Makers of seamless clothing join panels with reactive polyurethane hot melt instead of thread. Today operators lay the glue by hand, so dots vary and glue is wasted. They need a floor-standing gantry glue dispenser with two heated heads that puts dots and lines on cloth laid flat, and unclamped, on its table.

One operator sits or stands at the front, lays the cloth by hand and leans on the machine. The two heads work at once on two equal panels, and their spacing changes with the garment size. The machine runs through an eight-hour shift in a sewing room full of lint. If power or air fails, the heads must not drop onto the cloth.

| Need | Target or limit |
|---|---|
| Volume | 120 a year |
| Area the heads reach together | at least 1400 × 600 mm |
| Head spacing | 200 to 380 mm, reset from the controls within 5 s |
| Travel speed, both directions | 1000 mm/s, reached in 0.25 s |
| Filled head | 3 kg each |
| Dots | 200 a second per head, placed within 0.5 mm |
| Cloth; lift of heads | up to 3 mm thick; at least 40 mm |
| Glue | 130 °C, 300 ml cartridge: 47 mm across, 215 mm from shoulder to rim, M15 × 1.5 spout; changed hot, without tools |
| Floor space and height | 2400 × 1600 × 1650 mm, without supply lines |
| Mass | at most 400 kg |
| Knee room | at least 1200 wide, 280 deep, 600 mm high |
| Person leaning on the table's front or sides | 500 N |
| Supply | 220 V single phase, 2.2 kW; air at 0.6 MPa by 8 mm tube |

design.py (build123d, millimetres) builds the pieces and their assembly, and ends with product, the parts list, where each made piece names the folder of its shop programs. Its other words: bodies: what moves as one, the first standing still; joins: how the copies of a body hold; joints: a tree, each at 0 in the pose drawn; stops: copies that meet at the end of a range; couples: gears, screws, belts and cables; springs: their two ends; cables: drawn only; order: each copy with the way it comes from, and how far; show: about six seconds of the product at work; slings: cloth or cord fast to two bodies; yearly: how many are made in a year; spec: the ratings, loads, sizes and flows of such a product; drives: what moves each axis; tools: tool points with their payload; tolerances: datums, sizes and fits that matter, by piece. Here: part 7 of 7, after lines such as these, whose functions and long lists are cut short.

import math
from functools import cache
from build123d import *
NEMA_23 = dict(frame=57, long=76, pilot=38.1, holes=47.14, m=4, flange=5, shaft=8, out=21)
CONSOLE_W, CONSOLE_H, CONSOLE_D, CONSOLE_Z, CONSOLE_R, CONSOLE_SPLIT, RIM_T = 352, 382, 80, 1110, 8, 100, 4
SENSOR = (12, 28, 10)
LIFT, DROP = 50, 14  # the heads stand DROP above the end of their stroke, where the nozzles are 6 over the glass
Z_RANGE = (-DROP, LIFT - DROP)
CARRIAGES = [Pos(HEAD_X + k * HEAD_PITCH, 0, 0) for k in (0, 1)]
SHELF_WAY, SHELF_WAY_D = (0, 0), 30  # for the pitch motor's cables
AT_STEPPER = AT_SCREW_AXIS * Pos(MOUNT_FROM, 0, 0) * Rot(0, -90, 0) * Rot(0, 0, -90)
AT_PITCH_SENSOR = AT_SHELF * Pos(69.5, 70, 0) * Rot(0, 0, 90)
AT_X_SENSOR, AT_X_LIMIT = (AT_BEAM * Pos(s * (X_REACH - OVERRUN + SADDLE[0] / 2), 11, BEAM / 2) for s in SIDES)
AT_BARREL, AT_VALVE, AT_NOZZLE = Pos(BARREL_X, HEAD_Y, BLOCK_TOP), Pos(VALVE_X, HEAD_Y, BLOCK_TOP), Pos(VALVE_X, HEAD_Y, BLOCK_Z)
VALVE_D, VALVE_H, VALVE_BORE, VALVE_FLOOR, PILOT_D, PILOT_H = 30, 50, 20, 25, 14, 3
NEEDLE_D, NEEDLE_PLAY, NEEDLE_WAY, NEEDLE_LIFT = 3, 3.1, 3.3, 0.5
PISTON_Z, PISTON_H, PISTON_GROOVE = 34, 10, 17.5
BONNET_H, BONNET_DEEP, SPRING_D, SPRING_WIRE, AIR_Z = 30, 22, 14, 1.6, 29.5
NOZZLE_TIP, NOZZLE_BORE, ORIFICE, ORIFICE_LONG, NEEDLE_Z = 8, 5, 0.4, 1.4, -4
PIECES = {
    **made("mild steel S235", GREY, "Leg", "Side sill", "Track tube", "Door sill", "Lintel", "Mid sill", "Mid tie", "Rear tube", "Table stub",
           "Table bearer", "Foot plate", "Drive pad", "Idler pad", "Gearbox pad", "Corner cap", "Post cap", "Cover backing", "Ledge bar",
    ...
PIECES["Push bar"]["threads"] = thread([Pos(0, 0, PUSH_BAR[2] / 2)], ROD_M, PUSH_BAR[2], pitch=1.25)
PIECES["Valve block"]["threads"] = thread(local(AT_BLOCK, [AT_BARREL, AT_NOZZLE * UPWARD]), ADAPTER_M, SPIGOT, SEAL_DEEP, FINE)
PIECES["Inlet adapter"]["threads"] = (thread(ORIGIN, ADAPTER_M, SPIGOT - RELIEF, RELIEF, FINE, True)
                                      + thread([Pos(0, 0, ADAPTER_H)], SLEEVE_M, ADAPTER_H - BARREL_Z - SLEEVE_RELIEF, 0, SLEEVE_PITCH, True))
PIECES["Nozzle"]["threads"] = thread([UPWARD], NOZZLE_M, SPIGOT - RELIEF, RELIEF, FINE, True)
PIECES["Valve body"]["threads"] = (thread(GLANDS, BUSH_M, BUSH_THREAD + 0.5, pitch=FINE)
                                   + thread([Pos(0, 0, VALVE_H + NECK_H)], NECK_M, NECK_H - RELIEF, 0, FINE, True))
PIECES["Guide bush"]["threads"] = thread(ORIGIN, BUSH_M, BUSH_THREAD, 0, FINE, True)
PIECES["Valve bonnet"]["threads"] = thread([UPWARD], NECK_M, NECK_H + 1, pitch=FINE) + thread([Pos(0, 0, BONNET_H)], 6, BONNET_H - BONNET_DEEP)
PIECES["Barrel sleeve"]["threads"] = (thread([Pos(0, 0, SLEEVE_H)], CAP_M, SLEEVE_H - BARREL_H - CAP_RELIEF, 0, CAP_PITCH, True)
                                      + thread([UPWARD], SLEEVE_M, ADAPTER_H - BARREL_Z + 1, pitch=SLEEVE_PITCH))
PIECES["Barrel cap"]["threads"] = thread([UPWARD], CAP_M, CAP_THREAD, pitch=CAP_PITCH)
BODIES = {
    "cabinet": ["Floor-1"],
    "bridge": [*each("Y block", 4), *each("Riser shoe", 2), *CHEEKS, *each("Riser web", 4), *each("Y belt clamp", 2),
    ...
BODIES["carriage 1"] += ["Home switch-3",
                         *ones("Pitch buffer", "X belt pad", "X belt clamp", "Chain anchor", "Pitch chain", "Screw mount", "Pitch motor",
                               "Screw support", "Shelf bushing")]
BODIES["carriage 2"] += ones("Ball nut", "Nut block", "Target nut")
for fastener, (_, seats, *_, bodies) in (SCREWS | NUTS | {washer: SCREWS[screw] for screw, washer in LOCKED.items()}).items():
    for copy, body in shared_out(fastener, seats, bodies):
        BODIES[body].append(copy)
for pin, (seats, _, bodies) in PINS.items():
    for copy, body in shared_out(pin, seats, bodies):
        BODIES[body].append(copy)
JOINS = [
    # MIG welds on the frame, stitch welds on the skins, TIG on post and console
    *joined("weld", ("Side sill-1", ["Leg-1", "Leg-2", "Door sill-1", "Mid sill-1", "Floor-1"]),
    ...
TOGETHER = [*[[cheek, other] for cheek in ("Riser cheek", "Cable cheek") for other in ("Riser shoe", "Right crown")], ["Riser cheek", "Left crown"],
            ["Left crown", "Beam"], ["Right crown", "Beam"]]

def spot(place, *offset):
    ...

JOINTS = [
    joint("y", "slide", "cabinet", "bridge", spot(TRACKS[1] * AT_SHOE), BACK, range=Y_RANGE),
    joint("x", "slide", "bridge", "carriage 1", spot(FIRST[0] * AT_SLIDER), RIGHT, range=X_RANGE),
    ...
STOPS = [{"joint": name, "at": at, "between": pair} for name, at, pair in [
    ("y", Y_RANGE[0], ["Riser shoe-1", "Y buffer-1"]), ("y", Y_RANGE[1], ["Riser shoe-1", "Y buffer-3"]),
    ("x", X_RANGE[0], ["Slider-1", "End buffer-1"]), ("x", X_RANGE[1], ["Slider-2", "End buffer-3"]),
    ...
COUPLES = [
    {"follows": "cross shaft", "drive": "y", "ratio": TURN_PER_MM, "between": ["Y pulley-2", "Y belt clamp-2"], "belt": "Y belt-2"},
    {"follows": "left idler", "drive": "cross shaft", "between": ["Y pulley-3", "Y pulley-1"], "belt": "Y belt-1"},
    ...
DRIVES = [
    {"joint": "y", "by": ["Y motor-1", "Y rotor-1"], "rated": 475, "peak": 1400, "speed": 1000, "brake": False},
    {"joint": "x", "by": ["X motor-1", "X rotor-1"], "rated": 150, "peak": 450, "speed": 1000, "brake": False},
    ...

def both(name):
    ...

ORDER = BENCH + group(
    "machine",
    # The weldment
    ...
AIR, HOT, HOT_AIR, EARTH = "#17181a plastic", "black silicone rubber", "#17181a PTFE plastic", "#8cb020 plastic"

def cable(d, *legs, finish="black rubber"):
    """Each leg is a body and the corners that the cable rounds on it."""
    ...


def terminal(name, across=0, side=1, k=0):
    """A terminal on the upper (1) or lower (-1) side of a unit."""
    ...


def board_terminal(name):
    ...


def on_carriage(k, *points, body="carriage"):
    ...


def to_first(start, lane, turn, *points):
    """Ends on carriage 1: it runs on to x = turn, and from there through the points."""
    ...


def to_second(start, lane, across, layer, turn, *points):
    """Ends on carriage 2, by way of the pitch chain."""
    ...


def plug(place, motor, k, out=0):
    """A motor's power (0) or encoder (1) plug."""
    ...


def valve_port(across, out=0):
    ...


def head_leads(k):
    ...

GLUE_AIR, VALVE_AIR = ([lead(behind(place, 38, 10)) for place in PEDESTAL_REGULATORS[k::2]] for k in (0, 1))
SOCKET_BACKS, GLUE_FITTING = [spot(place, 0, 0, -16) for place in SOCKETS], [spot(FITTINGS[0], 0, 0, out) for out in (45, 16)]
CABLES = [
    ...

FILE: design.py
    cable(3, ("bridge", [spot(switch, 0, y, 3) for switch, y in ((AT_X_LIMIT, SENSOR[1] / 2), (AT_X_LIMIT, 55), (AT_X_SENSOR, 55),
                                                                 (AT_X_SENSOR, SENSOR[1] / 2))])),
    *[cable(d, *to_first(terminal("Pitch drive", 12 * k - 6, -1), 2 * k, SHELF_WAY[0], (*SHELF_WAY, 1175), (-40, 20, 1175),
                         *[plug(AT_STEPPER, NEMA_23, k, out) for out in (35, 0)])) for k, d in enumerate((5, 4))],
    cable(3, on_carriage(1, *[spot(AT_PITCH_SENSOR, 0, y, 5) for y in (14, 40)], valve_port(-34, 30), valve_port(-34))),
    # Heads
    cable(6, *to_first(terminal("Terminal row", 0), 3, SOCKET_BACKS[1][0], (SOCKET_BACKS[1][0], -50, SOCKET_BACKS[1][2]), SOCKET_BACKS[1])),
    cable(5, *to_first(board_terminal("head 1"), 8, valve_port(-26)[0], valve_port(-26))),
    cable(4, *to_first(GLUE_AIR[0], 1, 5, (5, *GLUE_FITTING[0][1:]), *GLUE_FITTING), finish=AIR),
    cable(6, *to_first(VALVE_AIR[0], 9, valve_port(-10)[0], valve_port(-10)), finish=AIR),
    cable(6, *to_second(terminal("Terminal row", 10), 4, 6, -2.5, -15, (SOCKET_BACKS[0][0], -50, SOCKET_BACKS[0][2]), SOCKET_BACKS[0])),
    cable(5, *to_second(board_terminal("head 2"), 5, -6, 4, -45, (-45, 20, 1218), valve_port(-26, 32), valve_port(-26))),
    cable(4, *to_second(GLUE_AIR[1], 6, 6, 4, GLUE_FITTING[1][0], GLUE_FITTING[1]), finish=AIR),
    cable(6, *to_second(VALVE_AIR[1], 7, -6, -2.5, -35, (-35, 10, 1218), valve_port(-10, 42), valve_port(-10)), finish=AIR),
    *head_leads(1), *head_leads(2),
]

product = {
    "name": "Dual-head gantry glue dispenser",
    "yearly": 120,
    "pieces": PIECES,
    "bodies": BODIES,
    "joins": JOINS,
    "joints": JOINTS,
    "stops": STOPS,
    "couples": COUPLES,
    "drives": DRIVES,
    "tolerances": {"together": TOGETHER},
    "tools": [{"on": f"Nozzle-{k}", "at": spot(at * AT_NOZZLE, 0, 0, -NOZZLE_TIP), "payload_kg": 3} for k, at in enumerate(CARRIAGES, 1)],
    "springs": [{"copy": f"Valve spring-{k}", "from": [f"needle {k}", spot(at * AT_VALVE, 0, 0, PISTON_Z + PISTON_H)],
                 "to": [f"head {k}", spot(at * AT_VALVE, 0, 0, VALVE_H + BONNET_DEEP)]}
                for k, at in enumerate(CARRIAGES, 1)],
    "slings": [["Y chain-1", "cabinet", "bridge"], ["X chain-1", "bridge", "carriage 1"], ["Pitch chain-1", "carriage 1", "carriage 2"]],
    "cables": CABLES,
    "order": ORDER,
    "show": [
        {"move": {"z1": Z_RANGE[1], "z2": Z_RANGE[1]}, "seconds": 0.4},
        {"move": {"x": -250, "y": -150, "pitch": -130}, "seconds": 1.2},
        {"move": {"z1": -DROP, "z2": -DROP, "needle 1": NEEDLE_LIFT, "needle 2": NEEDLE_LIFT}, "seconds": 0.4},
        {"move": {"x": 650}, "seconds": 1.3, "steady": True},
        {"move": {"y": 330}, "seconds": 0.8, "steady": True},
        {"move": {"x": 0}, "seconds": 1, "steady": True},
        {"move": {"z1": Z_RANGE[1], "z2": Z_RANGE[1], "needle 1": 0, "needle 2": 0}, "seconds": 0.4},
        {"move": {"y": 0, "pitch": 0, "z1": 0, "z2": 0}, "seconds": 1},
    ],
    "spec": {"grams": 320000, "size": [None, None, CONSOLE_Z + CONSOLE_H], "volts": 220, "watts": 2200,
             "hot": dict.fromkeys(both("Block heater") + both("Sleeve heater"), 130),
             "flows": [{"of": "hot-melt glue", "bar": 6, "in": spot(at * AT_BARREL, 0, 0, 2), "out": spot(at * AT_NOZZLE, 0, 0, 0.5 - NOZZLE_TIP),
                        "open": {f"needle {k}": NEEDLE_LIFT}, "shut": {f"needle {k}": 0}, "bore": ORIFICE} for k, at in enumerate(CARRIAGES, 1)]},
}
